We fit autonomous driving systems to off-road vehicles for customers with rough private sites, and we develop them on our own trails.
We need an electric, four-wheel-drive, two-seat buggy with an open frame. It must carry our terrain-sensing kit and a safety driver.

1. Payload: two people of 100 kg and 150 kg of cargo.
2. Speed 80 km/h. It climbs a firm 40% slope fully laden, without a time limit.
3. Runs 3.5 hours on trails at a mean 18 kW, from a 370 V supply. Recharges within 12 hours from site mains.
4. At most 4.8 m long, 1.9 m wide over the mirrors with wheels straight, 2.6 m high and 1,700 kg empty, for our gates, workshop door and trailer.
5. At ride height: 280 mm clear under the body between the axles; approach 45°, departure 40°, breakover 25°. Wheel travel at least 220 mm. It survives a 3 g landing, laden.
6. Takes our stock wheels: 17 x 7.5, offset 30, six studs on 139.7 mm, tyre 255/75 R17. Our steering wheel has six screws on 70 mm.
7. Our computer commands drive, brakes, steering and damping. The driver can always take over.
8. Stop controls at the driver's seat, outside and by radio. Any of them, or loss of 12 V, stops the laden vehicle from 80 km/h within 50 m.
9. Two satellite antennas (thread 5/8-11) at least 700 mm apart with open sky, a lidar with an all-round view, and a forward camera.
10. Protection in a roll-over. Four-point harnesses on 7/16-20 UNF bolts; 13.5 kN on each pair of shoulder straps.
11. Outdoor use in mud, dust and air up to 40 °C.
12. The traction battery comes out without dismantling the cabin.
13. Three vehicles a year, at about €180,000 each without our sensing kit. The builder is a small tube-chassis shop with no budget for dies, moulds or patterns, and two people for assembly.

# The design

**What the trail asks of the structure**

I budget 1,350 kg empty, but the pieces as sized add up to about 1,540 kg. Loads are therefore worked at 1,890 kg laden.

- Landing at 3 g: 1,890 × 9.81 × 3 / 4 = 13.9 kN per wheel.
- Stop at 0.8 g with 70% at the front: 5.2 kN per front wheel. The lower ball joint is 271 mm above the ground and the upper one 271 mm higher, so the lower one takes 5.2 × 542 / 271 = 10.4 kN.
- 40% slope: 6.9 kN of weight along the slope plus 0.9 kN rolling drag = 7.8 kN. At a tyre radius of 407 mm that is 1.6 kN m per axle.
- Trail day: 18 kW × 3.5 h = 63 kWh.

**Where the battery, motors and wheels go**

| Question | Chosen | Alternative | Why it loses |
|---|---|---|---|
| Battery | Flat case under the floor, 205 mm deep | Two stacks behind the seats | Raises 320 kg of modules by about 480 mm, and the laden centre of gravity by about 80 mm |
| Drive | One motor, reducer and differential per axle | One motor with a shaft to the other axle | The shaft needs the space that the full-width battery fills |
| | | Four motors | Twice the motors and inverters, against the price aim |
| Suspension | Double wishbones | Solid driven axles | 87 kg of motor and reducer per axle would ride unsprung |
| Body | Welded tube frame | Folded sheet tub | Closes off the wiring and devices that a test vehicle must expose |

The flat battery puts the floor tubes at 640 mm and leaves room for seats, cage and sensor masts under 2.6 m.

**Keeping half-shafts the same length over 250 mm of travel**

Within the width limit I set the inner and outer joints 354 mm apart sideways. Both wishbones are equal and parallel, 370 mm long, and the half-shafts and steering links match them. The shaft joints then need no plunge, and bumps hardly steer the wheels. The price is that the wheels lean with the body in a turn.

At full droop the shafts slope 30°. With up to 38° of steering lock the outer joints bend to about 43°, and the bought joints allow 47°.

Lower legs are 38 x 5 tube and upper legs 32 x 3. The coil-overs stand on the lower arms, so a landing pulls the lower ball out of its cup. A circlip backs the press fit there. One pivot of each arm locates it lengthwise; the other floats to absorb welding scatter.

**One corner for all four wheels**

The price aim decides this. Front and rear share uprights, hubs, bearings and steering arms. At the rear a fixed bar takes the place of the steering rack. Both axles use the same drive unit.

The uprights are milled from 7075. The wheel bearing's seat is bored 0.09 mm under size. At 60 K of brake heat the aluminium outgrows the steel by 11.5e-6 × 96 × 60 = 0.07 mm, so about 0.02 mm is left to grip, less the bearing's own tolerance. The seat's temperature has to be measured under hard braking.

**Torque, steering and brakes**

- Drive: the motors give 220 N m lasting and 500 N m peak. Through 9:1, less losses, each axle gets 1,900 N m lasting against the 1,600 needed, and 4,350 N m peak. The limited-slip differential can send two thirds to one shaft: 2,900 N m, rated 3,500. At 80 km/h the motor turns at 4,700 rpm.
- Steering: the assisted column gives 80 N m on a 9 mm pinion radius, or 8.9 kN at the rack. Turning the tyres at a standstill needs about 3.6 kN, by a rule-of-thumb scrub torque of 470 N m on a 130 mm lever. The computer uses the same motor, and the driver keeps a mechanical shaft.
- Brakes: at 100 bar, 2 × 2,180 + 2 × 940 = 6,240 N m, or 0.83 g. The brake unit boosts the pedal, obeys the computer, and applies its accumulator when the stop loop opens or 12 V fails.

**Frame and pieces at three a year**

Round 45 x 2.5 tube forms the cage. Square tube carries the floor, drive units and pivots, because flat faces take tabs and screws. Walls grow to 4 and 5 mm where wishbones, dampers and harnesses pull.

| Pieces | Material | Process | What it asks of the shape |
|---|---|---|---|
| Frame tubes, wishbone legs | S355 | Sawn, notched, some bent | One bend radius, 100 mm |
| Tabs, webs, shelves for rack and toe bar | S355 | Laser | Flat outlines |
| Cups, pivot eyes | S355 | Turned from hollow bar | Plain round sections |
| Firewall, scuttle, rear shelf | DC01 | Laser | Flat, weldable to the frame |
| Wheel wells | DC01 | Laser, folded | One bend each |
| Floor, skids, battery tray and lid | 5052 | Laser; tray folded | Simple bends |
| Battery ribs, joists, rails | 6061 | Sawn bar, drilled | Constant sections |
| Uprights | 7075-T6 | Milled | Cut from four sides |
| Hubs, pivot sleeves, taper bushes | 42CrMo4 | Turned; hubs also drilled and splined | Round sections |
| Pivot bushes, loom clamps | Acetal | Turned; clamps milled and drilled | Round sections; one flat profile |

**Bought units**

Motors, reducers, inverters, battery modules, half-shafts, coil-overs with electric valves, brakes, rack, column, seats and harnesses are bought. Ten modules of 7.03 kWh give 70.3 kWh at 370 V. A 6.6 kW charger is on board.

**Cables and hoses outside the cabin**

The front axle's 370 V pair, the nose's 12 V pair and the rear brake lines run between floor and battery in five clamps. Signals follow the left sill. The rear drive, front drive and battery have separate coolant circuits, so motor heat does not reach the cells.

**Assembly and service with two people**

Floor frame and cradles come first, then most cross tubes, the side frames and the brackets. Drive units, corners, the electronics tray and the battery are built on the bench. The battery rises from below and is held by eight M12 bolts; its plugs and dry-break couplings go on afterwards. Cables and hoses are laid before the covers close, and the wheels go on last.

**Check against the brief**

1. Payload 350 kg: included in all load cases.
2. Speed: 80 km/h takes 4,700 rpm; the motor's permitted speed has yet to be confirmed with its maker. Slope: met, 1,900 against 1,600 N m per axle.
3. Endurance: met with new cells, but it takes 63 of 70.3 kWh, or 90% of the charge. Cells that have lost over a tenth of their capacity miss it, so the buyer must be asked whether to renew modules then or to add capacity now. Recharge: met, 70.3 / 6.6 = 10.7 h.
4. Size: met at about 4,355 long, 1,705 wide and 2,325 mm high. Mass: met at about 1,540 kg, but over my budget; the changes named below add to it, so the first vehicle must be weighed.
5. Clearance: met at the set ride height, 319 mm under the sill posts' plugs. Fully laden, it sits about 50 mm lower, at some 270, and misses the 280, so the spring adjusters must be turned up by about 30 mm for that load. The wishbones hang to about 240 mm near the wheels. Angles: met at the set ride height, at 58°, 46° and 29°; fully laden, the last two fall to about 39° and 25° until the adjusters are turned up. Travel: met, 250 mm. Landing: to be tested; I estimate the worst frame tube at 0.62 of yield.
6. Wheel and steering-wheel patterns: met, six studs on 139.7 mm with offset 30, and six screws on 70 mm.
7. Computer control and driver override: provided; to be tested.
8. Stopping: 22.2² / (2 × 0.6 × 9.81) = 42 m on ground that gives 0.6 g. That leaves 8 m, or 0.36 s, for the signal and the brakes to respond; to be tested. Stop controls: one button on the dash, one outside at the left rear, and a radio receiver.
9. Antennas: met, on 5/8-11 threads, 800 mm apart and above everything else. The lidar's all-round view is missed slightly: each antenna stem with its cable hides about 4° to the side. The antennas must move to the roof's rear cross tube, below the lidar's window, and the radio there must make way; what lidar and antennas then hide from each other has to be worked out. Forward camera: met, under the roof's front cross tube.
10. Roll-over: to be tested. Harness: four-point, on 7/16-20 UNF bolts as asked; its strength is to be tested. 13.5 kN acts 396 mm from the bar's end, or 5.3 kN m on free ends, while the 45 x 5 tube carries 2.9 kN m fully plastic. It depends on the pillars holding its ends, and it will bend. Behind each seat a stay must tie the bar back to the rear frame; its tube and foot have to be worked out for these 13.5 kN.
11. Heat: to be tested; I estimate coolant 26 K above the air on a hard sand climb. Mud and dust: to be tested.
12. Battery removal: met, from below.
13. Price: not costed; quotes for the bought units and the shop's hours have to be added up before release. Shared corners, twin drive units, flat laser parts and the absence of dies serve it.

Two weak spots remain. Without boost, 500 N on the pedal gives 37 bar, only 0.3 g, while the 40% slope pulls with 6.9 / 18.5 = 0.37 g. A smaller master cylinder must stop and hold the vehicle there; its bore and the longer pedal travel have to be worked out. At full droop and lock the front lower wishbone clears the upright by an estimated 0.9 mm, to be measured on the first vehicle. Welding scatter can use that up, and a strike can jam the steering, so collars must shorten the rack's stroke, at the cost of a wider turning circle.

I haven't yet put these four changes into the model that follows. All four hold up its release.

design.py (build123d, millimetres) builds the pieces and their assembly, and ends with product, the parts list, where each made piece names the folder of its shop programs. Its other words: bodies: what moves as one, the first standing still; joins: how the copies of a body hold; joints: a tree, each at 0 in the pose drawn; stops: copies that meet at the end of a range; loops: pins that close a linkage; couples: gears, screws, belts and cables; followers: pushed along until they touch; rolls: how it runs on the floor; springs: their two ends; cables: drawn only; order: each copy with the way it comes from, and how far; show: about six seconds of the product at work; along: threaded on before the wire is fixed; carries: the load of its use; yearly: how many are made in a year; spec: the ratings, loads, sizes and flows of such a product; drives: what moves each axis; tools: tool points with their payload; tolerances: datums, sizes and fits that matter, by piece. Part 1 of 6:

FILE: design.py
"""Electric four-wheel-drive off-road buggy with terrain sensing: an open tube chassis with two seats.

x runs rearward from the front axle, y to the vehicle's right, z up from the ground.
"""

import math
from collections import namedtuple
from functools import cache

from build123d import *


X, Y, Z = Vector(1, 0, 0), Vector(0, 1, 0), Vector(0, 0, 1)
LEFT, RIGHT = -1, 1
SIDES, ENDS = {LEFT: "left", RIGHT: "right"}, ("fore", "aft")
CUT, KEEP = Mode.SUBTRACT, Mode.INTERSECT
CLEAR = {3: 3.4, 4: 4.5, 6: 6.6, 8: 9, 10: 11, 12: 13}  # clearance holes, by thread
PITCH = {3: 0.5, 4: 0.7, 6: 1, 8: 1.25, 10: 1.5, 12: 1.75}
WASHERS = {6: (12, 6.4, 1.6), 8: (16, 8.4, 1.6), 12: (24, 13, 2.5)}  # ISO 7089: outside, bore, thickness

# Tube stock
Stock = namedtuple("Stock", "size wall square", defaults=[False])
MAIN, BRACE, LIGHT, SQUARE = Stock(45, 2.5), Stock(38, 2), Stock(32, 2), Stock(45, 2.5, True)
HEAVY, HEAVY_SQUARE, BRAKING_RAIL = Stock(45, 4), Stock(45, 4, True), Stock(45, 5, True)  # where the wishbones and dampers bear
HARNESS_TUBE = Stock(45, 5)  # it and the B pillars bear 13.5 kN from each pair of shoulder straps
LOWER_LEG, UPPER_LEG, ARM_TIE, CRUSH = Stock(38, 5), Stock(32, 3), Stock(25, 2), Stock(16, 2.5)
HALF = MAIN.size / 2
SQUARE_R, BEND_R = 5, 100
NOTCH_SHORT, OVERRUN = 6, 30  # a notched tube is sawn short of its node, a through tube runs past it

# Frame: heights, half widths and stations of the tube centres
BELLY_Z, FLOOR_Z, BELT_Z, SHOULDER_Z, CANT_Z, ROOF_Z = 355, 640, 1180, 1450, 1920, 2030
NOSE_Z, TAIL_Z, CRADLE_Z, TAIL_STRUT_Z = 990, 765, 715, 800
B_BEND_Z, C_KNEE_Z, C_BEND_Z, GUSSET_Z = 1370, 700, 1510, 1770
SIDE_Y, ROOF_Y, CRADLE_Y, GUSSET_Y = 790, 625, 185, 440
NOSE_X, SILL_FRONT_X, B_X, SILL_REAR_X, C_X, CROSSING_X, TAIL_X = -594, 500, 1275, 2085, 2275, 3075, 3530
ROOF_FRONT_X, ROOF_REAR_X, FOOT_X = 560, 2140, 635
HARNESS_X, REAR_BAR_X, SENSOR_X = 1455, 2455, 505
POST_X = [710 + 380 * k for k in range(4)]
STUB_X = [850, B_X, 1725]
FLOOR_X = [550, 1600, 2035]
COWL, DASH, KNEE = Vector(324, -SIDE_Y, BELT_Z), Vector(500, -700, 1356), Vector(454, -SIDE_Y, 828)
FLOOR_TOP, DECK_TOP = FLOOR_Z + HALF, BELT_Z + HALF
OUTRIGGER_Z = FLOOR_TOP - BRACE.size / 2  # the rear shelf lies on the upper outriggers

# Wheels: tyre 255/75 R17 on a 17 x 7.5 rim, six M12 x 1.5 studs on 139.7
AXLE_X = {"front": 0, "rear": 2680}
TYRE_R, TYRE_W, CROWN_HALF, TREAD_DEPTH, TREAD_BLOCKS = 407, 255, 76, 11, 36
RIM_R, RIM_W, RIM_LIP_R, SPOKES, BEAD_GRIP = 218, 190, 235, 8, 2.5
STUD_PCD, STUDS, STUD_BORE = 139.7, 6, 12.7  # the studs' knurl, 13 across, cuts into this bore

# Knuckle: from the centre of the outer shaft joint; z outboard along the wheel's axis, y up
KINGPIN_Y, CASTER = 570, 5
BALL_RISE, BALL_LEAN, STUD_REACH = 136, 24, 36
UPRIGHT_IN, UPRIGHT_OUT, UPRIGHT_HALF, UPRIGHT_TOP, UPRIGHT_R = 52, 104, 62, 80, 12
BOSS_D, BOSS_OUT = 118, 120  # the bearing's boss reaches into the hat of the disc
EAR_FACE, EAR_T, EAR_HALF, EAR_IN = BALL_RISE - STUD_REACH, 20, 48, 0
LUG_OUT, LUG_X, LUG_Y, LUG_R = 70, 112, 40, 18
STEER_BALL = Vector(130, UPRIGHT_TOP - STUD_REACH, -30)
ARM_SCREWS, ARM_PINS, PIN_D, PIN_L = [(-46, 88), (-24, 68), (24, 68), (46, 88)], [(-48, 64), (48, 64)], 8, 40
BEARING_D, BEARING_BORE, BEARING_IN, BEARING_OUT, SHOULDER_D, BEARING_LEAD = 96, 54, 58, 109, 86, 0.8
BEARING_SEAT, BEARING_RACE, HUB_FILLET = BEARING_D - 0.09, 75, 3  # the aluminium seat still grips when the brake has warmed it by 60 K
BEARING_MID = (BEARING_IN + BEARING_OUT) / 2
CLIP_D, CLIP_T, CLIP_GROOVE = 99.5, 3, 3.15  # DIN 472
HUB_IN, FLANGE_IN, FLANGE_OUT, HUB_OUT, NUT_SEAT = 60, 127, 139, 160, 142
FLANGE_D, PILOT_D, NUT_ROOM_D = 168, 78, 58
SPLINE_ROOT, SPLINE_TIP, SPLINE_TEETH = 30, 33, 18
DISC_D, DISC_IN, DISC_OUT, WHEEL_FACE, WHEEL_MID, LUG_SEAT = 280, 106, 128, 145, 115, 165
CV_R, CAGE_R, RACE_R, SHAFT_D, SLIP_D, SLIP_L = 42, 31, 21, 29, 38, 130
PRESS = 0.04  # interference of the press fits; twice as much in aluminium and in welded eyes and cups

# Wishbones: equal and parallel, so that links and half-shafts keep their length
ARM_REACH, ARM_DROP, BUMP, DROOP = 354, 109, 175, 75
ARM_L = math.hypot(ARM_REACH, ARM_DROP)
PIVOT_X = {("front", "lower"): (-300, 190), ("front", "upper"): (-37, 175), ("rear", "lower"): (-190, 420), ("rear", "upper"): (-120, 438)}
ELBOW, TIE_Y = (310, 305), 55  # the rear upper aft leg bends round the spring; a tie closes each wishbone
WEBS, WEB_T = {"front": ("fore", 45), "rear": ("aft", 55)}, 10  # the leg under the damper, and the depth of its web
EYE_D, EYE_BORE, EYE_L = 42, 30, 66
BUSH_L, BUSH_FLANGE, SLEEVE_D, PIVOT_BORE = 28, 2, 20, 12.2
SLEEVES = {"Locating sleeve": 70.3, "Floating sleeve": 73}  # the fore pivot locates the arm, the aft one takes up the scatter of welding
CUP_D, CUP_BORE, CUP_BACK, CUP_MOUTH, CUP_LIP = 62, 52, -25, 20, 3
JOINT_BACK, JOINT_FACE, JOINT_CLIP_D, JOINT_CLIP_T, JOINT_GROOVE = -22, 9, 55, 2, 2.15
BALL_D, NECK_D, BALL_MOUTH = 38, 18, 68
TAPER_D, TAPER, FINE = 22, 1 / 8, 1.5  # the studs lock in a 1:8 taper; they and the links have the fine thread M16 x 1.5
TAPER_BUSH_D, TAPER_HEAD, TAPER_PROUD = 25, 29, 0.5
TAPER_SINK = (TAPER_HEAD - TAPER_BUSH_D) / 2
TAB_T, TAB_R, TAB_HOLE, GUSSET_T = 6, 20, 12.4, 12
PIVOT_TAB_T, FORK_PLAY = 10, 0.3  # the fore tabs carry all of the braking force; a sleeve enters with this play, which its bolt takes up
DAMPER_X, DAMPER_ON_ARM = {"front": -85, "rear": 185}, {"front": 230, "rear": 210}
DAMPER_LIFT, DAMPER_TOP_Y, DAMPER_TOP_Z = 56, {"front": 250, "rear": 335}, 1090  # the front springs lean in, clear of the tyres at full lock
DAMPER_EYE_W = 44.2  # it enters between welded tabs, which its bolt then draws in
SPRING_TOP, SPRING_L, SPRING_D, SPRING_WIRE, SPRING_TURNS = 269, 270, 108, 14, 8
CRADLE_POST_X = {"front": (-400, 277), "rear": (-300, 330)}
CRADLE_END_X = 3170

# Steering
RACK_X, RACK_TRAVEL, RACK_SHIFT, RACK_D = 165, 63, 40, 26
PINION_R, PINION_Y, PINION_TILT, PINION_L = 9, -35, 20, 130
AXIAL_D, AXIAL_REACH, TIE_ROD_D, TIE_ROD_END = 36, 22, 25, 62
BOOT_SEAT_D, BOOT_FROM, BOOT_CUFF, BOOT_FOLDS = 40, 72, 12, 10
RACK_FOOT, LINK_PLATE_T, KNEE_Y = 30, 10, 171
RACK_SCREWS = [(x, y) for x in (-10, 40) for y in (-50, 50)]
COLUMN_TOP, COLUMN_TILT, COLUMN_L = Vector(690, -370, 1350), 40, 290
HANDWHEEL_D, HANDWHEEL_DISH, HANDWHEEL_PCD = 340, 40, 70
COLUMN_LUG_HALF, COLUMN_SCREWS = 35, [(-50, -115), (-50, -165)]

# Drive unit: from the differential's centre
DIFF_Z, LAYSHAFT_UP, MOTOR_UP, STAGE_RATIO = TYRE_R + ARM_DROP, 150, 250, 3
UNIT_HALF, MOTOR_FACE, MOTOR_R, DIFF_R = 150, 50, 148, 124
MOUNTS, MOUNT_H, MOUNT_AF, MOUNT_THREAD, FOOT_T = [(x, y) for x in (-175, 175) for y in (-105, 105)], 40, 36, 18, 20
MOTOR_PCD, INVERTER_H = 276, 120
INVERTER_SCREWS = [(x, y) for x in (-110, 110) for y in (-125, 5)]

# Floor, panels and skid plates
FLOOR_T, PANEL_T, SKID_T, FOOTWELL_Y = 4, 1.5, 4, 315
FIREWALL_X, CABIN_Z = COWL.X - HALF, FLOOR_TOP + FLOOR_T
SILL_SCREWS = [(x, -SIDE_Y) for x in (780, 980, 1180, 1400, 1600, 1800)]
CLAMP_Y, CLAMP_T, CLAMP_H, CLAMP_HOLE, CLAMP_GRIP = 70, 20, 25, 10.2, 0.3  # combs that hold the loom under the floor, above the battery
MEMBER_SCREWS_Y = (-270, -125, 125, 270)
LANES = {"nose minus": (-50, 10), "nose plus": (-31, 10), "plus": (-9, 16), "minus": (16, 16), "left brake": (36, 6), "right brake": (51, 6)}  # y and diameter
RIVET_HOLE, RIVET_HEAD, RIVET_L = 9, 11, 18  # countersunk rivet nuts M6
SKID_SCREWS = (-330, -110, 110, 330)  # from the axle
GROMMETS, SHELF_GROMMET_X, GROMMET_D = {"pedals": (60, 745), "dash": (-90, 1090)}, 2125, 80  # y and z in the firewall

# Cable ties: x on the left cant and belt rails, height on each left sill post
CANT_TIES, BELT_TIE, POST_TIES = (2530, 2860, 3200, 3390), 2400, (590, 570, 550, 530)
TIE_W, TIE_T, TIE_LOOP = 7.6, 1.5, 7

# Seats
SEAT_X, SEAT_Y, RUNNER_Y, RUNNER_HALF, SEAT_BOLT_HALF = 980, 370, 165, 145, 190
BRACKET_T, BRACKET_H, BRACKET_FLANGE, BRACKET_HALF, BRACKET_HOLE = 4, 110, 48, 215, 30
SEAT_BOLTS_Y = [side * SEAT_Y + s * (RUNNER_Y + 2 * BRACKET_HOLE) for side in SIDES for s in (-1, 1)]
HARNESS_PLATE_LOW = 1375
STRAP_Y, STRAP_W, STRAP_T, STRAP_BOLT_Z, LAP_BOLT = 62, 48, 2, 1398, (135, 34)
UNF_D, UNF_PITCH, ANCHOR_L, ANCHOR_HOLE = 25.4 * 7 / 16, 25.4 / 20, 25.4, 11.5  # belt anchors 7/16-20 UNF
END_PLATE_T, STRAP_FROM = 3, 18  # the webbing begins this far from its bolt
# Rows of the back (height, rear face, half width, depth of the wings) and of the cushion (x, half width, bottom, bolster, seat face)
SEAT_BACK = [(55, 350, 190, 150), (95, 384, 222, 215), (170, 395, 232, 250), (260, 403, 233, 255), (340, 411, 233, 230), (420, 420, 234, 200), (500, 428, 243, 190), (575, 435, 255, 190),
             (650, 441, 258, 185), (715, 446, 200, 135), (770, 450, 150, 108), (830, 452, 139, 98), (885, 452, 131, 92), (928, 446, 104, 76), (947, 436, 64, 52)]
SEAT_CUSHION = [(-150, 198, 78, 166, 148), (-120, 220, 50, 192, 163), (-60, 226, 43, 218, 160), (10, 227, 42, 258, 150), (90, 227, 42, 322, 138), (180, 224, 42, 345, 132), (290, 214, 42, 350, 130)]

# Battery
PACK_X, PACK_HALF, PACK_Y, PACK_BOTTOM, PACK_H = 1285, 740, 715, 370, 205
TRAY_T, WALL_T, LID_T, LID_RAIL, LEDGE = 4, 12, 2, 20, 12
GASKET_T, GASKET_ROOM = 6, 4.2  # the lid seats on metal and squeezes the closed-cell foam by 30%
PACK_RAIL_Z, PACK_RAIL_W, PACK_RAIL_H, PACK_BOSS_H = PACK_BOTTOM, 50, 25, 40
PACK_BOLT_Y = SIDE_Y - 2 * HALF
MODULE_L, MODULE_W, MODULE_H, MODULE_FOOT, MODULE_HOLE = 590, 225, 110, 12, 283
MODULE_Y, MIDDLE_RIB_X, RIB_W, RIB_H, RIB_ROW = [270 * k for k in range(-2, 3)], 1180, 50, 25, 13
RIB_X = [MIDDLE_RIB_X + row * (2 * MODULE_HOLE + RIB_ROW) for row in (-1, 0, 1)]
JOIST_X, JOIST_W, JOIST_H = [*RIB_X, 1960], 20, 30  # they carry the ribs out to the side rails, and leave a crush gap over the guard
GUARD_T, GUARD_Y, GUARD_SCREWS_Y = 5, 680, [260 * k - 650 for k in range(6)]
LID_SCREWS_X, LID_SCREWS_Y = [175 * k for k in range(-4, 5)], [175 * k for k in range(-3, 4)]
LARGE_GLAND, SMALL_GLAND, GLAND_PITCH = 32, 16, 1.5
SOCKET_THREAD, SOCKET_FLANGE, SOCKET_H = 10, 5, 16  # the sockets pass the belly tubes as the pack is lifted in
Connector = namedtuple("Connector", "d across length")
CONNECTORS = {"Power": Connector(LARGE_GLAND, 36, 70), "Signal": Connector(SMALL_GLAND, 20, 50), "Coolant": Connector(LARGE_GLAND, 36, 60)}
PACK_SOCKETS = {"plus": ("Power", -540), "minus": ("Power", -490), "manager": ("Signal", -100), "link out": ("Power", 540), "link in": ("Power", 660)}
PACK_SOCKET_Z, PACK_VENT_Y, PACK_WATER, SEAL_T = 535, 420, [(side * 135, 490) for side in SIDES], 1
PACK_DEVICES, PACK_DEVICE_Z = [("Contactor", -560), ("Contactor", -440), ("Main fuse", -270), ("Precharge unit", -140), ("Battery manager", 320)], 435

# Rear bay
SHELF_T, DECK_T = 3, 4
BOX_X, BOX_Y, BOX_HALF, JUNCTION_H, CHARGER_H = 2355, 345, 125, 390, 200
BOX_SCREWS = [(u, v) for u in (-100, 100) for v in (-90, 10)]
AUX_BATTERY_X = 2260
DECK_SCREWS = [(x, y) for x in (2440, 2760) for y in (-CRADLE_Y, CRADLE_Y)]
CONTROLLER_AT, FUSE_BOX_AT, COMPUTER_AT, PARKING_AT = (2450, 0), (2470, -285), (2685, 0), (2450, 125)
RADIATOR_AT, RADIATOR_TILT, RADIATOR_SCREWS = (3225, 0, 990), 53, [(-70, -22), (70, -22)]

# Nose: a tray behind the damper beam and a radiator between the cradle's posts
NOSE_TRAY_X, NOSE_BOX_AT, RELAY_AT, BRAKE_UNIT_AT = (60, 260), (160, -120), (200, -25), (160, 100)
BRAKE_UNIT_SCREWS = [(u, v) for u in (-50, 50) for v in (-40, 40)]
NOSE_RADIATOR_Z, NOSE_CORE_H, NOSE_CORE_T, NOSE_RADIATOR_TABS = 680, 280, 44, (-180, 180)

# Chassis controller
CASE_L, CASE_W, CASE_H, CASE_WALL, CASE_FLOOR, CASE_R, CASE_LID_T = 180, 144, 50, 16, 16, 8, 3
CASE_SEAL, CASE_GASKET_T, CASE_GASKET_ROOM = 6, 3, 2.1  # the foam lies in a rebate inside the screws
BOARD_L, BOARD_W, BOARD_T, BOARD_Y, SPACER_H = 130, 90, 1.6, 10, 6
BOARD_HOLES = [(u, v) for u in (-60, 60) for v in (-40, 40)]
CASE_LID_SCREWS = [(u, v) for u in (-70, 0, 70) for v in (-67, 67)]
CASE_FEET, CASE_GLANDS, CASE_GLAND_Z = [(-40, 0), (40, 0)], (-42, -14, 14, 42), 30

# Roof sensors, and the tab on which small devices are screwed
ANTENNA_Y, MAST_D, MAST_H, MAST_PLATE_T, STEM_D, STEM_H, STEM_THREAD = 400, 36, 165, 6, 22, 80, 20
ANTENNA_POSTS, LIDAR_POSTS = [(-38, 0), (38, 0)], [(u, v) for u in (-45, 45) for v in (-45, 45)]
UNC_D, UNC_PITCH = 25.4 * 5 / 8, 25.4 / 11  # survey thread 5/8-11
DEVICE_SCREWS, DEVICE_TAB_T, DEVICE_REACH, DEVICE_THREAD = [(-14, 0), (14, 0)], 6, 34, 12
TOWER_Y, TOWER_D, TOWER_BASE, TOWER_LENS, TOWER_CAP = 455, 50, 52, 40, 6

# Pedal box, from the pedals' axis
PEDAL_AT, PEDAL_Y, PEDAL_UP, PAD_UP, PEDAL_PLATE_T = (460, -CRADLE_Y), 60, 35, 160, 8
PISTON_UP, MASTER_D, PISTON_NOSE = 56, 22.2, 4.5
Pedal = namedtuple("Pedal", "y lean swing")  # at rest it leans toward the driver
PEDALS = {"brake pedal": Pedal(-PEDAL_Y, 12, 30), "accelerator": Pedal(PEDAL_Y, 0, 20)}
PEDAL_SCREWS = [(u, v) for u in (-125, 25) for v in (-90, 90)]

# Upright holes in the left or first tube of a kind: x, y, face (1 top, -1 bottom), diameter, countersunk in one wall
TUBE_HOLES = {
    "Sill top rail": [(x, y, 1, RIVET_HOLE, True) for x, y in SILL_SCREWS],
    "Floor member": [(FLOOR_X[0], y, 1, RIVET_HOLE, True) for y in MEMBER_SCREWS_Y] + [(FLOOR_X[0], side * CLAMP_Y, -1, RIVET_HOLE, True) for side in SIDES],
    "Seat member": [(SEAT_X - SEAT_BOLT_HALF, y, 1, CRUSH.size, False) for y in SEAT_BOLTS_Y] + [(SEAT_X - SEAT_BOLT_HALF, side * CLAMP_Y, -1, RIVET_HOLE, True) for side in SIDES],
    "Drive bearer": [(MOUNTS[0][0], y, 1, CRUSH.size, False) for _, y in MOUNTS[:2]],
    "Front lower rail": [(AXLE_X["front"] + x, -CRADLE_Y, -1, RIVET_HOLE, True) for x in SKID_SCREWS],
    "Rear lower rail": [(AXLE_X["rear"] + x, -CRADLE_Y, -1, RIVET_HOLE, True) for x in SKID_SCREWS],
    "Deck rail": [(x, y, 1, RIVET_HOLE, True) for x, y in DECK_SCREWS if y < 0],
}


# ---------------------------------------------------------------- features


def at(origin, z=Z, x=None):
    """The place whose z axis (and x axis) point as given."""
    return Plane(origin=Vector(origin), x_dir=x, z_dir=z).location


def spot(place, *point):
    """Where a point of a placed piece lies."""
    return (place * Pos(Vector(*point))).position


def way(place, direction):
    """Where a direction of a placed piece points."""
    return spot(place, direction) - place.position


def sided(point, side):
    """A point of the left side, or its twin on the right."""
    point = Vector(point)
    return Vector(point.X, -side * point.Y, point.Z)


def at_height(a, b, z):
    return a + (b - a) * ((z - a.Z) / (b.Z - a.Z))


def polar(r, degrees):
    return r * math.cos(math.radians(degrees)), r * math.sin(math.radians(degrees))


def circle_of(d, count, start=0):
    return [polar(d / 2, start + 360 * k / count) for k in range(count)]


def rounded_path(points, radii, closed):
    """Lines through the points, with a tangent arc at each corner that has a radius."""
    corners = []
    for k, (p, r) in enumerate(zip(points, radii)):
        if not r:
            corners.append((p, None, p))
            continue
        a, b = (points[k - 1] - p).normalized(), (points[(k + 1) % len(points)] - p).normalized()
        half = math.radians(a.get_angle(b)) / 2
        corners.append((p + a * (r / math.tan(half)), p + (a + b).normalized() * (r / math.sin(half) - r), p + b * (r / math.tan(half))))
    edges = []
    for k, (start, middle, end) in enumerate(corners):
        if middle is not None:
            edges.append(Edge.make_three_point_arc(start, middle, end))
        onward = corners[(k + 1) % len(corners)][0]
        if (closed or k + 1 < len(corners)) and (onward - end).length > 1e-6:
            edges.append(Edge.make_line(end, onward))
    return Wire(edges)


def outline(corners):
    """A sketch through corners (u, v) or (u, v, radius)."""
    return Face(rounded_path([Vector(*c[:2]) for c in corners], [c[2] if len(c) > 2 else 0 for c in corners], True))


def oblong(u0, u1, v0, v1, r=0):
    return [(u0, v0, r), (u1, v0, r), (u1, v1, r), (u0, v1, r)]


def prism(corners, start, end, on=Plane.XY, mode=Mode.ADD):
    """Extrudes an outline from start to end along the plane's normal."""
    extrude(on.offset(start) * outline(corners), end - start, dir=on.z_dir, mode=mode)


def block(x0, x1, y0, y1, z0, z1, r=0, mode=Mode.ADD):
    prism(oblong(x0, x1, y0, y1, r), z0, z1, mode=mode)


def bosses(centres, d, start, end, on=Plane.XY, mode=Mode.ADD):
    """Round bosses from start to end along the plane's normal."""
    with Locations(*[on.location * Pos(u, v, (start + end) / 2) for u, v in centres]):
        Cylinder(d / 2, abs(end - start), mode=mode)


def holes(centres, d, start, end, on=Plane.XY):
    bosses(centres, d, start, end, on, CUT)


def turned(profile, on=Plane.XY, mode=Mode.ADD):
    """Revolves a half section of corners (r, z) about the plane's normal."""
    revolve(on * (Plane.XZ * outline(profile)), Axis(on.origin, on.z_dir), mode=mode)


def ring(outer, bore, start, end, edge=0):
    """The half section of a ring, its outer edges chamfered."""
    r, b = outer / 2, bore / 2
    rim = [(r - edge, start), (r, start + edge), (r, end - edge), (r - edge, end)] if edge else [(r, start), (r, end)]
    return [(b, start), *rim, (b, end)]


def tap_drill_depth(d, depth, pitch=None):
    return depth + 3 * (pitch or PITCH[d])


def blind_taps(centres, d, depth, on, pitch=None):
    """Tapped holes down from a plane, each with the rest of its tap drill's hole."""
    core, end = (d - (pitch or PITCH[d])) / 2, tap_drill_depth(d, depth, pitch)
    for u, v in centres:
        turned([(0, 0), (d / 2, 0), (d / 2, -depth), (core, -depth), (core, -end), (0, -end - 0.6 * core)], Plane(on.location * Pos(u, v)), CUT)


Fold = namedtuple("Fold", "t radius line")  # line: corners (x, z) of the sheet's underside; the metal lies to its left


def folded(fold, y0, y1):
    """A sheet with bends along y."""
    line = [Vector(*p) for p in fold.line]
    normals = [Z.cross((b - a).normalized()) for a, b in zip(line, line[1:])]
    under, over = [], []
    for p, m, n in zip(line, normals[:1] + normals, normals + normals[-1:]):
        q, turn = p + (m + n) * (fold.t / (1 + m.dot(n))), m.cross(n).Z
        bent = abs(turn) > 1e-6
        under.append((p.X, p.Y, bent * (fold.radius + fold.t * (turn > 0))))
        over.append((q.X, q.Y, bent * (fold.radius + fold.t * (turn < 0))))
    prism(under + over[::-1], -y1, -y0, Plane.XZ)


def spline_section(play=0):
    """The serration between half-shafts and hubs or side gears."""
    step, root, tip = 360 / SPLINE_TEETH, SPLINE_ROOT / 2 - play, SPLINE_TIP / 2 - play
    return [polar(r, step * (k + share)) for k in range(SPLINE_TEETH) for r, share in ((root, -0.4), (tip, -0.1), (tip, 0.1), (root, 0.4))]


ALONG_Y = Plane(origin=(0, 0, 0), x_dir=X, z_dir=Y)  # u is x, v is -z


# ---------------------------------------------------------------- suspension geometry


def knuckle_place(axle, side, steer=0):
    upright = at((AXLE_X[axle], side * KINGPIN_Y, TYRE_R), Y * side, X * -side)
    return upright * Rot(0, 0, side * CASTER) * Location((0, 0, 0), (0, BALL_RISE, -BALL_LEAN), steer)


def ball_on_knuckle(level, side):
    return {"lower": Vector(0, -BALL_RISE, BALL_LEAN), "upper": Vector(0, BALL_RISE, -BALL_LEAN), "shaft": Vector(0, 0, 0),
            "link": Vector(-side * STEER_BALL.X, STEER_BALL.Y, STEER_BALL.Z)}[level]


def outer_point(axle, side, level, steer=0):
    return spot(knuckle_place(axle, side, steer), ball_on_knuckle(level, side))


def inner_point(axle, side, level, x=0):
    ball = outer_point(axle, side, level)
    return Vector(AXLE_X[axle] + x, ball.Y - side * ARM_REACH, ball.Z + ARM_DROP)


def arm_place(axle, side, level):
    """A wishbone lies in its xy plane: x along the pivots, y out to the ball. Its z points up on the right, down on the left."""
    return at(inner_point(axle, side, level), X.cross(Vector(0, side * ARM_REACH, -ARM_DROP)), X)


def cup_centre(level):
    return Vector(outer_point("front", RIGHT, level).X, ARM_L)


def arm_angle(lift):
    return math.degrees(math.asin(ARM_DROP / ARM_L) - math.asin((ARM_DROP - lift) / ARM_L))


def damper_eyes(axle, side, lift=0):
    arm = arm_place(axle, side, "lower") * Rot(side * arm_angle(lift), 0, 0)
    top = Vector(AXLE_X[axle] + DAMPER_X[axle], side * DAMPER_TOP_Y[axle], DAMPER_TOP_Z)
    return top, spot(arm, DAMPER_X[axle], DAMPER_ON_ARM[axle], side * DAMPER_LIFT)


def damper_length(axle, lift=0):
    top, foot = damper_eyes(axle, RIGHT, lift)
    return (top - foot).length


RACK_END = inner_point("front", RIGHT, "link", RACK_X)
LINK_L = (outer_point("front", RIGHT, "link") - RACK_END).length


def wheel_travel(side, lift):
    return Vector(0, side * (math.sqrt(ARM_L**2 - (ARM_DROP - lift) ** 2) - ARM_REACH), lift)


def steer_angle(side, lift):
    inner, low, high = inner_point("front", side, "link", RACK_X) + Y * RACK_SHIFT - wheel_travel(side, lift), -45, 45
    while high - low > 1e-7:
        middle = (low + high) / 2
        if side * ((outer_point("front", side, "link", middle) - inner).length - LINK_L) > 0:
            high = middle
        else:
            low = middle
    return low


def sprung_knuckle(axle, side, lift):
    return Pos(wheel_travel(side, lift)) * knuckle_place(axle, side, steer_angle(side, lift) if axle == "front" else 0)


@cache
def drawn_lift(axle, side):
    """A steered wheel swings about its leaning kingpin; its spring gives until the tread stands on the ground."""
    lift = 0
    for _ in range(3):
        knuckle = sprung_knuckle(axle, side, lift)
        slope = way(knuckle, Z).Z
        lift -= spot(knuckle, 0, 0, WHEEL_MID).Z - TYRE_R * math.sqrt(1 - slope**2) - CROWN_HALF * abs(slope)
    return lift


# ---------------------------------------------------------------- tubes

Tube = namedtuple("Tube", "stock points fits mitre sides shifts")
TUBES = {}


def tube(name, stock, points, fits="", mitre=None, sides=(LEFT, RIGHT), stations=None):
    """A tube of the left side and its twin. fits: what its ends are notched or sawn to; stations: the x of each pair."""
    points = [Vector(p) for p in points]
    shifts = [x - points[0].X for x in stations] if stations else [0]
    TUBES[name] = Tube(stock, points, fits.split(", ") if fits else [], mitre, sides, shifts)


def single(name, stock, points, fits="", stations=None):
    tube(name, stock, points, fits, None, (LEFT,), stations)


def cross(name, stock, x, half_width, z, fits=""):
    stations = x if isinstance(x, list) else [x]
    single(name, stock, [(stations[0], -half_width, z), (stations[0], half_width, z)], fits, stations)


def flank(x, z):
    return Vector(x, -SIDE_Y, z)


def eave(x, z=CANT_Z):
    return Vector(x, -ROOF_Y, z)


def cradle(x, z):
    return Vector(x, -CRADLE_Y, z)


def hoop(x0, x1, half_width):
    return [(x0, -half_width, SHOULDER_Z), (x1, -half_width, SHOULDER_Z), (x1, half_width, SHOULDER_Z), (x0, half_width, SHOULDER_Z)]


NOSE_TOP, NOSE_LOW, ROOF_FRONT = eave(NOSE_X, BELT_Z), eave(NOSE_X, NOSE_Z), eave(ROOF_FRONT_X, ROOF_Z)
A_TOP = at_height(NOSE_TOP, ROOF_FRONT, CANT_Z)
SENSOR_Z = BELT_Z + (ROOF_Z - BELT_Z) * (SENSOR_X - NOSE_X) / (ROOF_FRONT_X - NOSE_X)
HARNESS_Y = -at_height(flank(B_X, B_BEND_Z), eave(B_X), SHOULDER_Z).Y
FRONT_POSTS, REAR_POSTS = ([AXLE_X[axle] + x for x in CRADLE_POST_X[axle]] for axle in AXLE_X)
FRONT_TOWER_X, REAR_TOWER_X = (AXLE_X[axle] + DAMPER_X[axle] for axle in AXLE_X)
TAIL_LOW = flank(TAIL_X, TAIL_Z)
TAIL_STRUT = [TAIL_LOW + Y * 35, cradle(REAR_POSTS[1] - 20, TAIL_STRUT_Z)]
BEARER_X = sorted({x + u for x in AXLE_X.values() for u, v in MOUNTS})


def on_nose_rail(x):
    return NOSE_TOP + (COWL - NOSE_TOP) * ((x - NOSE_X) / (COWL.X - NOSE_X))


# Sill trusses
tube("Sill front post", MAIN, [flank(SILL_FRONT_X, BELLY_Z - OVERRUN), flank(SILL_FRONT_X, FLOOR_Z + OVERRUN)])
tube("Sill bottom rail", MAIN, [flank(SILL_FRONT_X, BELLY_Z), flank(SILL_REAR_X, BELLY_Z)], "Sill front post, Lower C pillar")
tube("Sill top rail", SQUARE, [flank(SILL_FRONT_X, FLOOR_Z), flank(SILL_REAR_X, FLOOR_Z)], "Sill front post, Lower C pillar")
tube("Sill post", SQUARE, [flank(POST_X[0], BELLY_Z), flank(POST_X[0], FLOOR_Z)], "Sill bottom rail, Sill top rail", stations=POST_X)
tube("Front sill diagonal", BRACE, [flank(SILL_FRONT_X, BELLY_Z), flank(POST_X[0] - 45, FLOOR_Z)], "Sill front post, Sill top rail, Sill bottom rail")
tube("Rear sill diagonal", BRACE, [flank(SILL_REAR_X, BELLY_Z), flank(POST_X[-1] + 45, FLOOR_Z)], "Lower C pillar, Sill top rail, Sill bottom rail")
tube("Sill gusset", LIGHT, [flank(1945, FLOOR_Z), at_height(flank(SILL_REAR_X, C_KNEE_Z), flank(C_X, BELT_Z), 810)], "Sill top rail, Lower C pillar")
# Pillars, rails and diagonals of the sides
tube("Lower C pillar", MAIN, [flank(SILL_REAR_X, BELLY_Z - OVERRUN), flank(SILL_REAR_X, C_KNEE_Z), flank(C_X, BELT_Z)], "Belt rail")
tube("Belt rail", MAIN, [flank(C_X - OVERRUN - 5, BELT_Z), flank(TAIL_X, BELT_Z)], "Tail post")
tube("Roof rail", MAIN, [NOSE_TOP, ROOF_FRONT, eave(ROOF_REAR_X, ROOF_Z), eave(C_X)], "Upper nose tube, Cant rail")
tube("Cant rail", MAIN, [A_TOP, eave(TAIL_X + OVERRUN)], "Roof rail")
tube("Roof stub", BRACE, [eave(STUB_X[0]), eave(STUB_X[0], ROOF_Z)], "Cant rail, Roof rail", stations=STUB_X)
tube("B pillar", HEAVY, [flank(B_X, FLOOR_Z), flank(B_X, B_BEND_Z), eave(B_X)], "Sill top rail, Cant rail")
tube("Upper C pillar", MAIN, [flank(C_X, BELT_Z), flank(C_X, C_BEND_Z), eave(C_X)], "Belt rail, Cant rail")
tube("Tail post", MAIN, [flank(TAIL_X, TAIL_Z - OVERRUN), flank(TAIL_X, C_BEND_Z), eave(TAIL_X)], "Cant rail")
tube("Upper tail diagonal", MAIN, [eave(C_X), flank(CROSSING_X, BELT_Z)], "Cant rail, Belt rail, Upper C pillar")
tube("Lower tail diagonal", MAIN, [flank(CROSSING_X, BELT_Z), TAIL_LOW], "Belt rail, Tail post")
# Cross tubes
cross("Upper nose tube", MAIN, NOSE_X, ROOF_Y + OVERRUN, BELT_Z)
cross("Lower nose tube", MAIN, NOSE_X, ROOF_Y + OVERRUN, NOSE_Z)
cross("Cowl tube", MAIN, COWL.X, SIDE_Y + HALF, BELT_Z)
cross("Dash tube", MAIN, DASH.X, OVERRUN + 5 - DASH.Y, DASH.Z)
cross("Front belly tube", HEAVY, SILL_FRONT_X, SIDE_Y, BELLY_Z, "Sill front post, Sill bottom rail, Front sill diagonal")
cross("Rear belly tube", MAIN, SILL_REAR_X, SIDE_Y, BELLY_Z, "Lower C pillar, Sill bottom rail, Rear sill diagonal")
cross("Header tube", MAIN, A_TOP.X, ROOF_Y, CANT_Z, "Roof rail, Cant rail")
cross("B roof tube", MAIN, B_X, ROOF_Y, CANT_Z, "Cant rail, Roof stub, B pillar")
cross("C roof tube", MAIN, C_X, ROOF_Y, CANT_Z, "Cant rail, Roof rail, Upper C pillar, Upper tail diagonal")
cross("Upper tail tube", MAIN, TAIL_X, ROOF_Y, CANT_Z, "Cant rail, Tail post")
cross("Lower tail tube", MAIN, TAIL_X, SIDE_Y, TAIL_Z, "Tail post, Lower tail diagonal")
cross("Deck tube", MAIN, C_X, SIDE_Y, BELT_Z, "Belt rail, Lower C pillar, Upper C pillar")
cross("Sensor bar", SQUARE, SENSOR_X, ROOF_Y, SENSOR_Z, "Roof rail")
single("Harness bar", HARNESS_TUBE, hoop(B_X, HARNESS_X, HARNESS_Y), "B pillar")
single("Rear bar", MAIN, hoop(C_X, REAR_BAR_X, SIDE_Y), "Upper C pillar")
# Nose and scuttle
tube("Arch tube", MAIN, [COWL, KNEE], "Cowl tube", mitre="Arch foot")
tube("Arch foot", MAIN, [KNEE, flank(FOOT_X, FLOOR_Z)], "Sill top rail", mitre="Arch tube")
tube("Nose rail", MAIN, [NOSE_TOP, COWL], "Upper nose tube, Cowl tube, Roof rail, Arch tube")
tube("Nose post", MAIN, [NOSE_LOW, NOSE_TOP], "Lower nose tube, Upper nose tube, Nose rail")
tube("Nose strut", BRACE, [cradle(NOSE_X, NOSE_Z) - Y * 50, cradle(NOSE_X, BELT_Z) - Y * 50], "Lower nose tube, Upper nose tube")
tube("Nose brace", BRACE, [NOSE_LOW, on_nose_rail(-390)], "Lower nose tube, Nose rail, Nose post")
tube("Nose stay", BRACE, [NOSE_LOW + Y * 90, cradle(FRONT_POSTS[0], NOSE_Z)], "Lower nose tube, Cradle horn")
tube("A post", MAIN, [DASH, A_TOP + X * 45], "Dash tube, Cant rail")
tube("Scuttle tube", MAIN, [COWL, DASH], "Cowl tube, Dash tube, Arch tube, Nose rail, A post")
tube("A brace", LIGHT, [COWL, at_height(NOSE_TOP, ROOF_FRONT, 1880)], "Cowl tube, Roof rail, Scuttle tube, Nose rail")
tube("Dash brace", BRACE, [DASH, at_height(COWL, KNEE, 860)], "Dash tube, Arch tube, Scuttle tube")
# Roof and tail bracing
tube("Front roof diagonal", BRACE, [eave(B_X) + Y * 35, (A_TOP.X, -20, CANT_Z)], "B roof tube, Header tube")
tube("Rear roof diagonal", BRACE, [eave(B_X) + Y * 35, (C_X, -20, CANT_Z)], "B roof tube, C roof tube")
tube("Roof knee", LIGHT, [eave(B_X, ROOF_Z), (B_X, -GUSSET_Y, CANT_Z)], "Roof rail, B roof tube, Roof stub")
tube("Corner gusset", BRACE, [at_height(flank(C_X, C_BEND_Z), eave(C_X), GUSSET_Z), (C_X, -GUSSET_Y, CANT_Z)], "Upper C pillar, C roof tube, Tail post, Upper tail tube", stations=[C_X, TAIL_X])
tube("Tail strut", BRACE, TAIL_STRUT, "Lower tail tube, Tower post")
tube("Tail stay", BRACE, [(REAR_TOWER_X, -430, BELT_Z), (TAIL_STRUT[0] + TAIL_STRUT[1]) / 2], "Rear damper beam, Tail strut")
tube("Upper outrigger", BRACE, [flank(SILL_REAR_X + 8, OUTRIGGER_Z), cradle(REAR_POSTS[0] + 10, OUTRIGGER_Z)], "Lower C pillar, Cradle post")
tube("Lower outrigger", BRACE, [flank(SILL_REAR_X, BELLY_Z) + Y * 30, cradle(REAR_POSTS[0], BELLY_Z)], "Rear belly tube, Rear lower rail")
# Floor members and axle cradles
cross("Seat member", SQUARE, [SEAT_X - SEAT_BOLT_HALF, SEAT_X + SEAT_BOLT_HALF], SIDE_Y, FLOOR_Z, "Sill top rail")
cross("Floor member", SQUARE, FLOOR_X, SIDE_Y, FLOOR_Z, "Sill top rail")
cross("Front damper beam", HEAVY_SQUARE, FRONT_TOWER_X, -on_nose_rail(FRONT_TOWER_X).Y, BELT_Z, "Nose rail")
cross("Rear damper beam", HEAVY_SQUARE, REAR_TOWER_X, SIDE_Y, BELT_Z, "Belt rail")
cross("Drive bearer", HEAVY_SQUARE, BEARER_X, CRADLE_Y, BELLY_Z, "Front lower rail, Rear lower rail")
tube("Front lower rail", HEAVY_SQUARE, [cradle(FRONT_POSTS[0] - OVERRUN, BELLY_Z), cradle(SILL_FRONT_X, BELLY_Z)], "Front belly tube")
tube("Rear lower rail", HEAVY_SQUARE, [cradle(SILL_REAR_X, BELLY_Z), cradle(CRADLE_END_X, BELLY_Z)], "Rear belly tube")
tube("Front upper rail", BRAKING_RAIL, [cradle(FRONT_POSTS[0] - OVERRUN, CRADLE_Z), cradle(FRONT_POSTS[1] + HALF, CRADLE_Z)])
tube("Rear upper rail", HEAVY_SQUARE, [cradle(REAR_POSTS[0] - HALF, CRADLE_Z), cradle(CRADLE_END_X, CRADLE_Z)])
tube("Cradle post", SQUARE, [cradle(FRONT_POSTS[0], BELLY_Z), cradle(FRONT_POSTS[0], CRADLE_Z)], "Front lower rail, Front upper rail, Rear lower rail, Rear upper rail", stations=FRONT_POSTS + REAR_POSTS)
tube("Cradle horn", SQUARE, [cradle(FRONT_POSTS[0], CRADLE_Z), cradle(FRONT_POSTS[0], NOSE_Z + OVERRUN)], "Front upper rail")
tube("Tower post", SQUARE, [cradle(FRONT_TOWER_X, CRADLE_Z), cradle(FRONT_TOWER_X, BELT_Z)], "Front upper rail, Front damper beam, Rear upper rail, Rear damper beam, Deck rail, Deck tail", stations=[FRONT_TOWER_X, REAR_TOWER_X, *REAR_POSTS])
tube("Front floor rail", SQUARE, [cradle(FRONT_POSTS[1], FLOOR_Z), cradle(FLOOR_X[0], FLOOR_Z)], "Cradle post, Floor member")
tube("Rear floor rail", SQUARE, [cradle(FLOOR_X[-1], FLOOR_Z), cradle(REAR_POSTS[0], FLOOR_Z)], "Floor member, Cradle post")
tube("Tower tie", SQUARE, [cradle(FRONT_TOWER_X, BELT_Z), cradle(COWL.X, BELT_Z)], "Front damper beam, Cowl tube")
tube("Deck rail", SQUARE, [cradle(C_X, BELT_Z), cradle(REAR_TOWER_X - HALF, BELT_Z)], "Deck tube, Rear damper beam")
tube("Deck tail", SQUARE, [cradle(REAR_TOWER_X + HALF, BELT_Z), cradle(REAR_POSTS[1] + OVERRUN, BELT_Z)], "Rear damper beam")
FRAME_TUBES = list(TUBES)
single("Seat brace tube", LIGHT, [(HARNESS_X + HALF + TAB_T / 2, y - SEAT_Y, HARNESS_PLATE_LOW - LIGHT.size / 2) for y in (-260, 230)])


def leg_name(axle, level, end):
    return f"{axle.capitalize()} {level} {end} leg"


def tie_name(axle, level):
    return f"{axle.capitalize()} {level} tie"


def leg_x(axle, level, end, y):
    a, b = TUBES[leg_name(axle, level, end)].points[:2]
    return a.X + (b.X - a.X) * (y - a.Y) / (b.Y - a.Y)


def wishbone(axle, level):
    """Two legs from the ball joint's cup to the pivot eyes; each meets the middle of its eye."""
    cup, stock, seats = cup_centre(level), LOWER_LEG if level == "lower" else UPPER_LEG, f"{level} cup, pivot eyes"
    single(f"{level} cup", Stock(CUP_D, 0), [cup - Z * CUP_D, cup + Z * CUP_D])
    for end, x in zip(ENDS, PIVOT_X[axle, level]):
        run = [cup, Vector(*ELBOW)] if (axle, level, end) == ("rear", "upper", "aft") else [cup]
        skin = Vector(x, EYE_D / 2)
        node = run[-1] + (skin - run[-1]) * (run[-1].Y / (run[-1].Y - skin.Y))
        narrow = end == "aft" and axle == "front"
        single(leg_name(axle, level, end), stock, [node, *run[::-1]], seats + narrow * f", {leg_name(axle, level, 'fore')}")
    single(tie_name(axle, level), ARM_TIE, [(leg_x(axle, level, end, TIE_Y), TIE_Y) for end in ENDS], ", ".join(leg_name(axle, level, end) for end in ENDS))


single("pivot eyes", Stock(EYE_D, 0), [X * -2 * ARM_L, X * 2 * ARM_L])
for arm in PIVOT_X:
    wishbone(*arm)


def centre_line(name, side=LEFT, shift=0):
    return [sided(p + X * shift, side) for p in TUBES[name].points]


def twins(name):
    return [(name, side, shift) for shift in TUBES[name].shifts for side in TUBES[name].sides]


def met(name, end):
    """The tubes that this end of a tube is fitted to: (twin, nearest point of its axis, its direction)."""
    found = []
    for other in TUBES[name].fits + [TUBES[name].mitre] * bool(TUBES[name].mitre):
        for twin in twins(other):
            line = centre_line(*twin)
            for a, b in zip(line, line[1:]):
                along = (b - a).normalized()
                reach = (end - a).dot(along)
                if -1 < reach < (b - a).length + 1 and (a + along * reach - end).length < HALF + 0.1:
                    found.append((twin, a + along * reach, along))
    return found


def corner_radius(wall):
    return max(SQUARE_R, wall + 1)


def square_normal(along):
    return X if abs(along.Y) > 0.9 else Y


def face_met(along, inward):
    """The normal of the face of a square tube that another tube stands on."""
    return max((n * s for n in (square_normal(along), along.cross(square_normal(along))) for s in (1, -1)), key=inward.dot)


@cache
def tube_plane(name):
    """A tube's own coordinates: x along its first straight, bends and the first notch in the xy plane."""
    points = TUBES[name].points
    along = (points[1] - points[0]).normalized()
    if TUBES[name].stock.square:
        return Plane(points[0], along, square_normal(along))
    meetings = [(TUBES[twin[0]].stock.square, u, along * s) for end, s in ((points[0], 1), (points[-1], -1)) for twin, _, u in met(name, end)]
    beside = [*[p - points[1] for p in points[2:]], *[face_met(u, inward) for square, u, inward in meetings if square], *[u for _, u, _ in meetings], X]
    return Plane(points[0], along, next(along.cross(u) for u in beside if along.cross(u).length > 1e-3))


@cache
def tube_cuts(name):
    """In the tube's own coordinates: its sawn centre line, the outward normals of both saw cuts, and its notches (point, direction, diameter)."""
    plane, points = tube_plane(name), list(TUBES[name].points)
    local, normals, notches = plane.to_local_coords, [], []
    for k, inner in ((0, points[1]), (-1, points[-2])):
        end = points[k]
        inward = (inner - end).normalized()
        normal, short = inward, 0
        for (other, _, _), point, along in met(name, end):
            if other == TUBES[name].mitre:
                normal = (inward + along * math.copysign(1, along.dot(inward))).normalized()
            elif TUBES[other].stock.square:
                normal = face_met(along, inward)
                short = (HALF + (point - end).dot(normal)) / inward.dot(normal)
            else:
                short = max(short, NOTCH_SHORT)
                notches.append((local(point), local(plane.origin + along), TUBES[other].stock.size))
        points[k] = end + inward * short
        normals.append(local(plane.origin - normal))
    return [local(p) for p in points], normals, notches


def tube_holes(name):
    """In the tube's own coordinates: (mouth, direction, diameter, depth, countersunk) of each upright hole."""
    plane, found = tube_plane(name), []
    for x, y, face, d, sunk in TUBE_HOLES.get(name, []):
        mouth = Vector(x, y, plane.origin.Z + face * HALF)
        found.append((plane.to_local_coords(mouth), plane.to_local_coords(plane.origin - Z * face), d, HALF if sunk else 2 * HALF, sunk))
    return found


@cache
def handed(name):
    """Whether the right twin differs from the left one."""
    _, normals, notches = tube_cuts(name)
    skew = [abs(n.Z) for n in normals] + [min(abs(u.Z), 1 - abs(u.Z)) for _, u, _ in notches]
    return len(TUBES[name].sides) == 2 and max(skew) > 1e-5


def notched_tube(name, side=LEFT):
    """Stock swept along the centre line, sawn at both ends, notched and drilled."""
    (size, wall, square), (line, normals, notches) = TUBES[name].stock, tube_cuts(name)
    long = [line[0] - X * size, *line[1:-1], line[-1] + (line[-1] - line[-2]).normalized() * size]
    with BuildPart() as part:
        with BuildSketch(Plane.YZ.offset(long[0].X)):
            if square:
                RectangleRounded(size, size, corner_radius(wall))
                RectangleRounded(size - 2 * wall, size - 2 * wall, corner_radius(wall) - wall, mode=CUT)
            else:
                Circle(size / 2)
                Circle(size / 2 - wall, mode=CUT)
        sweep(path=rounded_path(long, [0, *[BEND_R] * (len(line) - 2), 0], False))
        for end, normal in zip((line[0], line[-1]), normals):
            holes([(0, 0)], 8 * size, 0, 2 * size, Plane(end, z_dir=normal))
        for point, along, d in notches:
            holes([(0, 0)], d, -4 * d, 4 * d, Plane(point, z_dir=along))
        for mouth, along, d, depth, sunk in tube_holes(name):
            holes([(0, 0)], d, -1, depth + 1, Plane(mouth, z_dir=along))
            if sunk:
                turned([(0, -1), (RIVET_HEAD / 2 + 1, -1), (0, RIVET_HEAD / 2)], Plane(mouth, z_dir=along), CUT)
        if side == RIGHT:
            mirror(about=Plane.XY, mode=Mode.REPLACE)
    return part.part


def tube_piece(name, side):
    return f"{name} {SIDES[side]}" if handed(name) else name


def tube_place(name, side=LEFT, shift=0):
    plane = tube_plane(name)
    return at(sided(plane.origin + X * shift, side), sided(plane.z_dir, side) * -side, sided(plane.x_dir, side))


def make_sill_front_post():
    return notched_tube("Sill front post")


def make_sill_bottom_rail():
    return notched_tube("Sill bottom rail")


def make_sill_top_rail():
    return notched_tube("Sill top rail")


def make_sill_post():
    return notched_tube("Sill post")


def make_front_sill_diagonal():
    return notched_tube("Front sill diagonal")


def make_rear_sill_diagonal():
    return notched_tube("Rear sill diagonal")


def make_sill_gusset():
    return notched_tube("Sill gusset")


def make_lower_c_pillar():
    return notched_tube("Lower C pillar")


def make_belt_rail():
    return notched_tube("Belt rail")


def make_roof_rail():
    return notched_tube("Roof rail")


def make_cant_rail():
    return notched_tube("Cant rail")


def make_roof_stub():
    return notched_tube("Roof stub")


def make_b_pillar():
    return notched_tube("B pillar")


def make_upper_c_pillar():
    return notched_tube("Upper C pillar")


def make_tail_post():
    return notched_tube("Tail post")


def make_upper_tail_diagonal_left():
    return notched_tube("Upper tail diagonal", LEFT)


def make_upper_tail_diagonal_right():
    return notched_tube("Upper tail diagonal", RIGHT)


def make_lower_tail_diagonal():
    return notched_tube("Lower tail diagonal")


def make_upper_nose_tube():
    return notched_tube("Upper nose tube")


def make_lower_nose_tube():
    return notched_tube("Lower nose tube")


def make_cowl_tube():
    return notched_tube("Cowl tube")


def make_dash_tube():
    return notched_tube("Dash tube")


def make_front_belly_tube():
    return notched_tube("Front belly tube")


def make_rear_belly_tube():
    return notched_tube("Rear belly tube")


def make_header_tube():
    return notched_tube("Header tube")


def make_b_roof_tube():
    return notched_tube("B roof tube")


def make_c_roof_tube():
    return notched_tube("C roof tube")


def make_upper_tail_tube():
    return notched_tube("Upper tail tube")


def make_lower_tail_tube():
    return notched_tube("Lower tail tube")


def make_deck_tube():
    return notched_tube("Deck tube")


def make_sensor_bar():
    return notched_tube("Sensor bar")


def make_harness_bar():
    return notched_tube("Harness bar")


def make_rear_bar():
    return notched_tube("Rear bar")


def make_arch_tube_left():
    return notched_tube("Arch tube", LEFT)


def make_arch_tube_right():
    return notched_tube("Arch tube", RIGHT)


def make_arch_foot():
    return notched_tube("Arch foot")


def make_nose_rail_left():
    return notched_tube("Nose rail", LEFT)


def make_nose_rail_right():
    return notched_tube("Nose rail", RIGHT)


def make_nose_post_left():
    return notched_tube("Nose post", LEFT)


def make_nose_post_right():
    return notched_tube("Nose post", RIGHT)


def make_nose_strut():
    return notched_tube("Nose strut")


def make_nose_brace_left():
    return notched_tube("Nose brace", LEFT)


def make_nose_brace_right():
    return notched_tube("Nose brace", RIGHT)


def make_nose_stay():
    return notched_tube("Nose stay")


def make_a_post_left():
    return notched_tube("A post", LEFT)


def make_a_post_right():
    return notched_tube("A post", RIGHT)


def make_scuttle_tube_left():
    return notched_tube("Scuttle tube", LEFT)


def make_scuttle_tube_right():
    return notched_tube("Scuttle tube", RIGHT)


def make_a_brace_left():
    return notched_tube("A brace", LEFT)

def make_a_brace_right():
    return notched_tube("A brace", RIGHT)


def make_dash_brace_left():
    return notched_tube("Dash brace", LEFT)


def make_dash_brace_right():
    return notched_tube("Dash brace", RIGHT)


def make_front_roof_diagonal():
    return notched_tube("Front roof diagonal")


def make_rear_roof_diagonal():
    return notched_tube("Rear roof diagonal")


def make_roof_knee_left():
    return notched_tube("Roof knee", LEFT)


def make_roof_knee_right():
    return notched_tube("Roof knee", RIGHT)


def make_corner_gusset():
    return notched_tube("Corner gusset")


def make_tail_strut():
    return notched_tube("Tail strut")


def make_tail_stay_left():
    return notched_tube("Tail stay", LEFT)


def make_tail_stay_right():
    return notched_tube("Tail stay", RIGHT)


def make_upper_outrigger():
    return notched_tube("Upper outrigger")


def make_lower_outrigger():
    return notched_tube("Lower outrigger")


def make_seat_member():
    return notched_tube("Seat member")


def make_floor_member():
    return notched_tube("Floor member")


def make_front_damper_beam():
    return notched_tube("Front damper beam")


def make_rear_damper_beam():
    return notched_tube("Rear damper beam")


def make_drive_bearer():
    return notched_tube("Drive bearer")


def make_front_lower_rail():
    return notched_tube("Front lower rail")


def make_rear_lower_rail():
    return notched_tube("Rear lower rail")


def make_front_upper_rail():
    return notched_tube("Front upper rail")


def make_rear_upper_rail():
    return notched_tube("Rear upper rail")


def make_cradle_post():
    return notched_tube("Cradle post")


def make_cradle_horn():
    return notched_tube("Cradle horn")


def make_tower_post():
    return notched_tube("Tower post")


def make_front_floor_rail():
    return notched_tube("Front floor rail")


def make_rear_floor_rail():
    return notched_tube("Rear floor rail")


def make_tower_tie():
    return notched_tube("Tower tie")


def make_deck_rail():
    return notched_tube("Deck rail")


def make_deck_tail():
    return notched_tube("Deck tail")


def make_seat_brace_tube():
    return notched_tube("Seat brace tube")


def make_front_lower_fore_leg():
    return notched_tube("Front lower fore leg")


def make_front_lower_aft_leg():
    return notched_tube("Front lower aft leg")


def make_front_lower_tie():
    return notched_tube("Front lower tie")


def make_front_upper_fore_leg():
    return notched_tube("Front upper fore leg")


def make_front_upper_aft_leg():
    return notched_tube("Front upper aft leg")


def make_front_upper_tie():
    return notched_tube("Front upper tie")


def make_rear_lower_fore_leg():
    return notched_tube("Rear lower fore leg")


def make_rear_lower_aft_leg():
    return notched_tube("Rear lower aft leg")


def make_rear_lower_tie():
    return notched_tube("Rear lower tie")


def make_rear_upper_fore_leg():
    return notched_tube("Rear upper fore leg")


def make_rear_upper_aft_leg():
    return notched_tube("Rear upper aft leg")


def make_rear_upper_tie():
    return notched_tube("Rear upper tie")


# ---------------------------------------------------------------- suspension pieces


def plate(corners, t, *bores):
    """A flat piece; bores: (centres, diameter)."""
    with BuildPart() as part:
        prism(corners, 0, t)
        for centres, d in bores:
            holes(centres, d, 0, t)
    return part.part


def round_piece(profile):
    with BuildPart() as part:
        turned(profile)
    return part.part


def make_lower_pivot_tab():
    """Sits over the lower rail's outer corner; x outboard, y up from the pivot."""
    pivot = inner_point("front", RIGHT, "lower")
    face, top = CRADLE_Y + HALF - pivot.Y, BELLY_Z + HALF - pivot.Z
    corners = [(face, top), (face, top - 40), (face + 8, top - 40), (TAB_R, -14, TAB_R), (TAB_R, TAB_R, TAB_R), (face - 20, TAB_R, 8), (face - 38, top + 6), (face - 38, top)]
    return plate(corners, PIVOT_TAB_T, ([(0, 0)], TAB_HOLE))


def make_upper_pivot_tab():
    """Hangs under the upper rail."""
    pivot = inner_point("front", RIGHT, "upper")
    middle, top = CRADLE_Y - pivot.Y, CRADLE_Z - HALF - pivot.Z
    corners = [(middle - 20, top), (-TAB_R, -TAB_R, TAB_R - 2), (TAB_R + 2, -TAB_R, TAB_R - 2), (middle + 20, top)]
    return plate(corners, PIVOT_TAB_T, ([(0, 0)], TAB_HOLE))
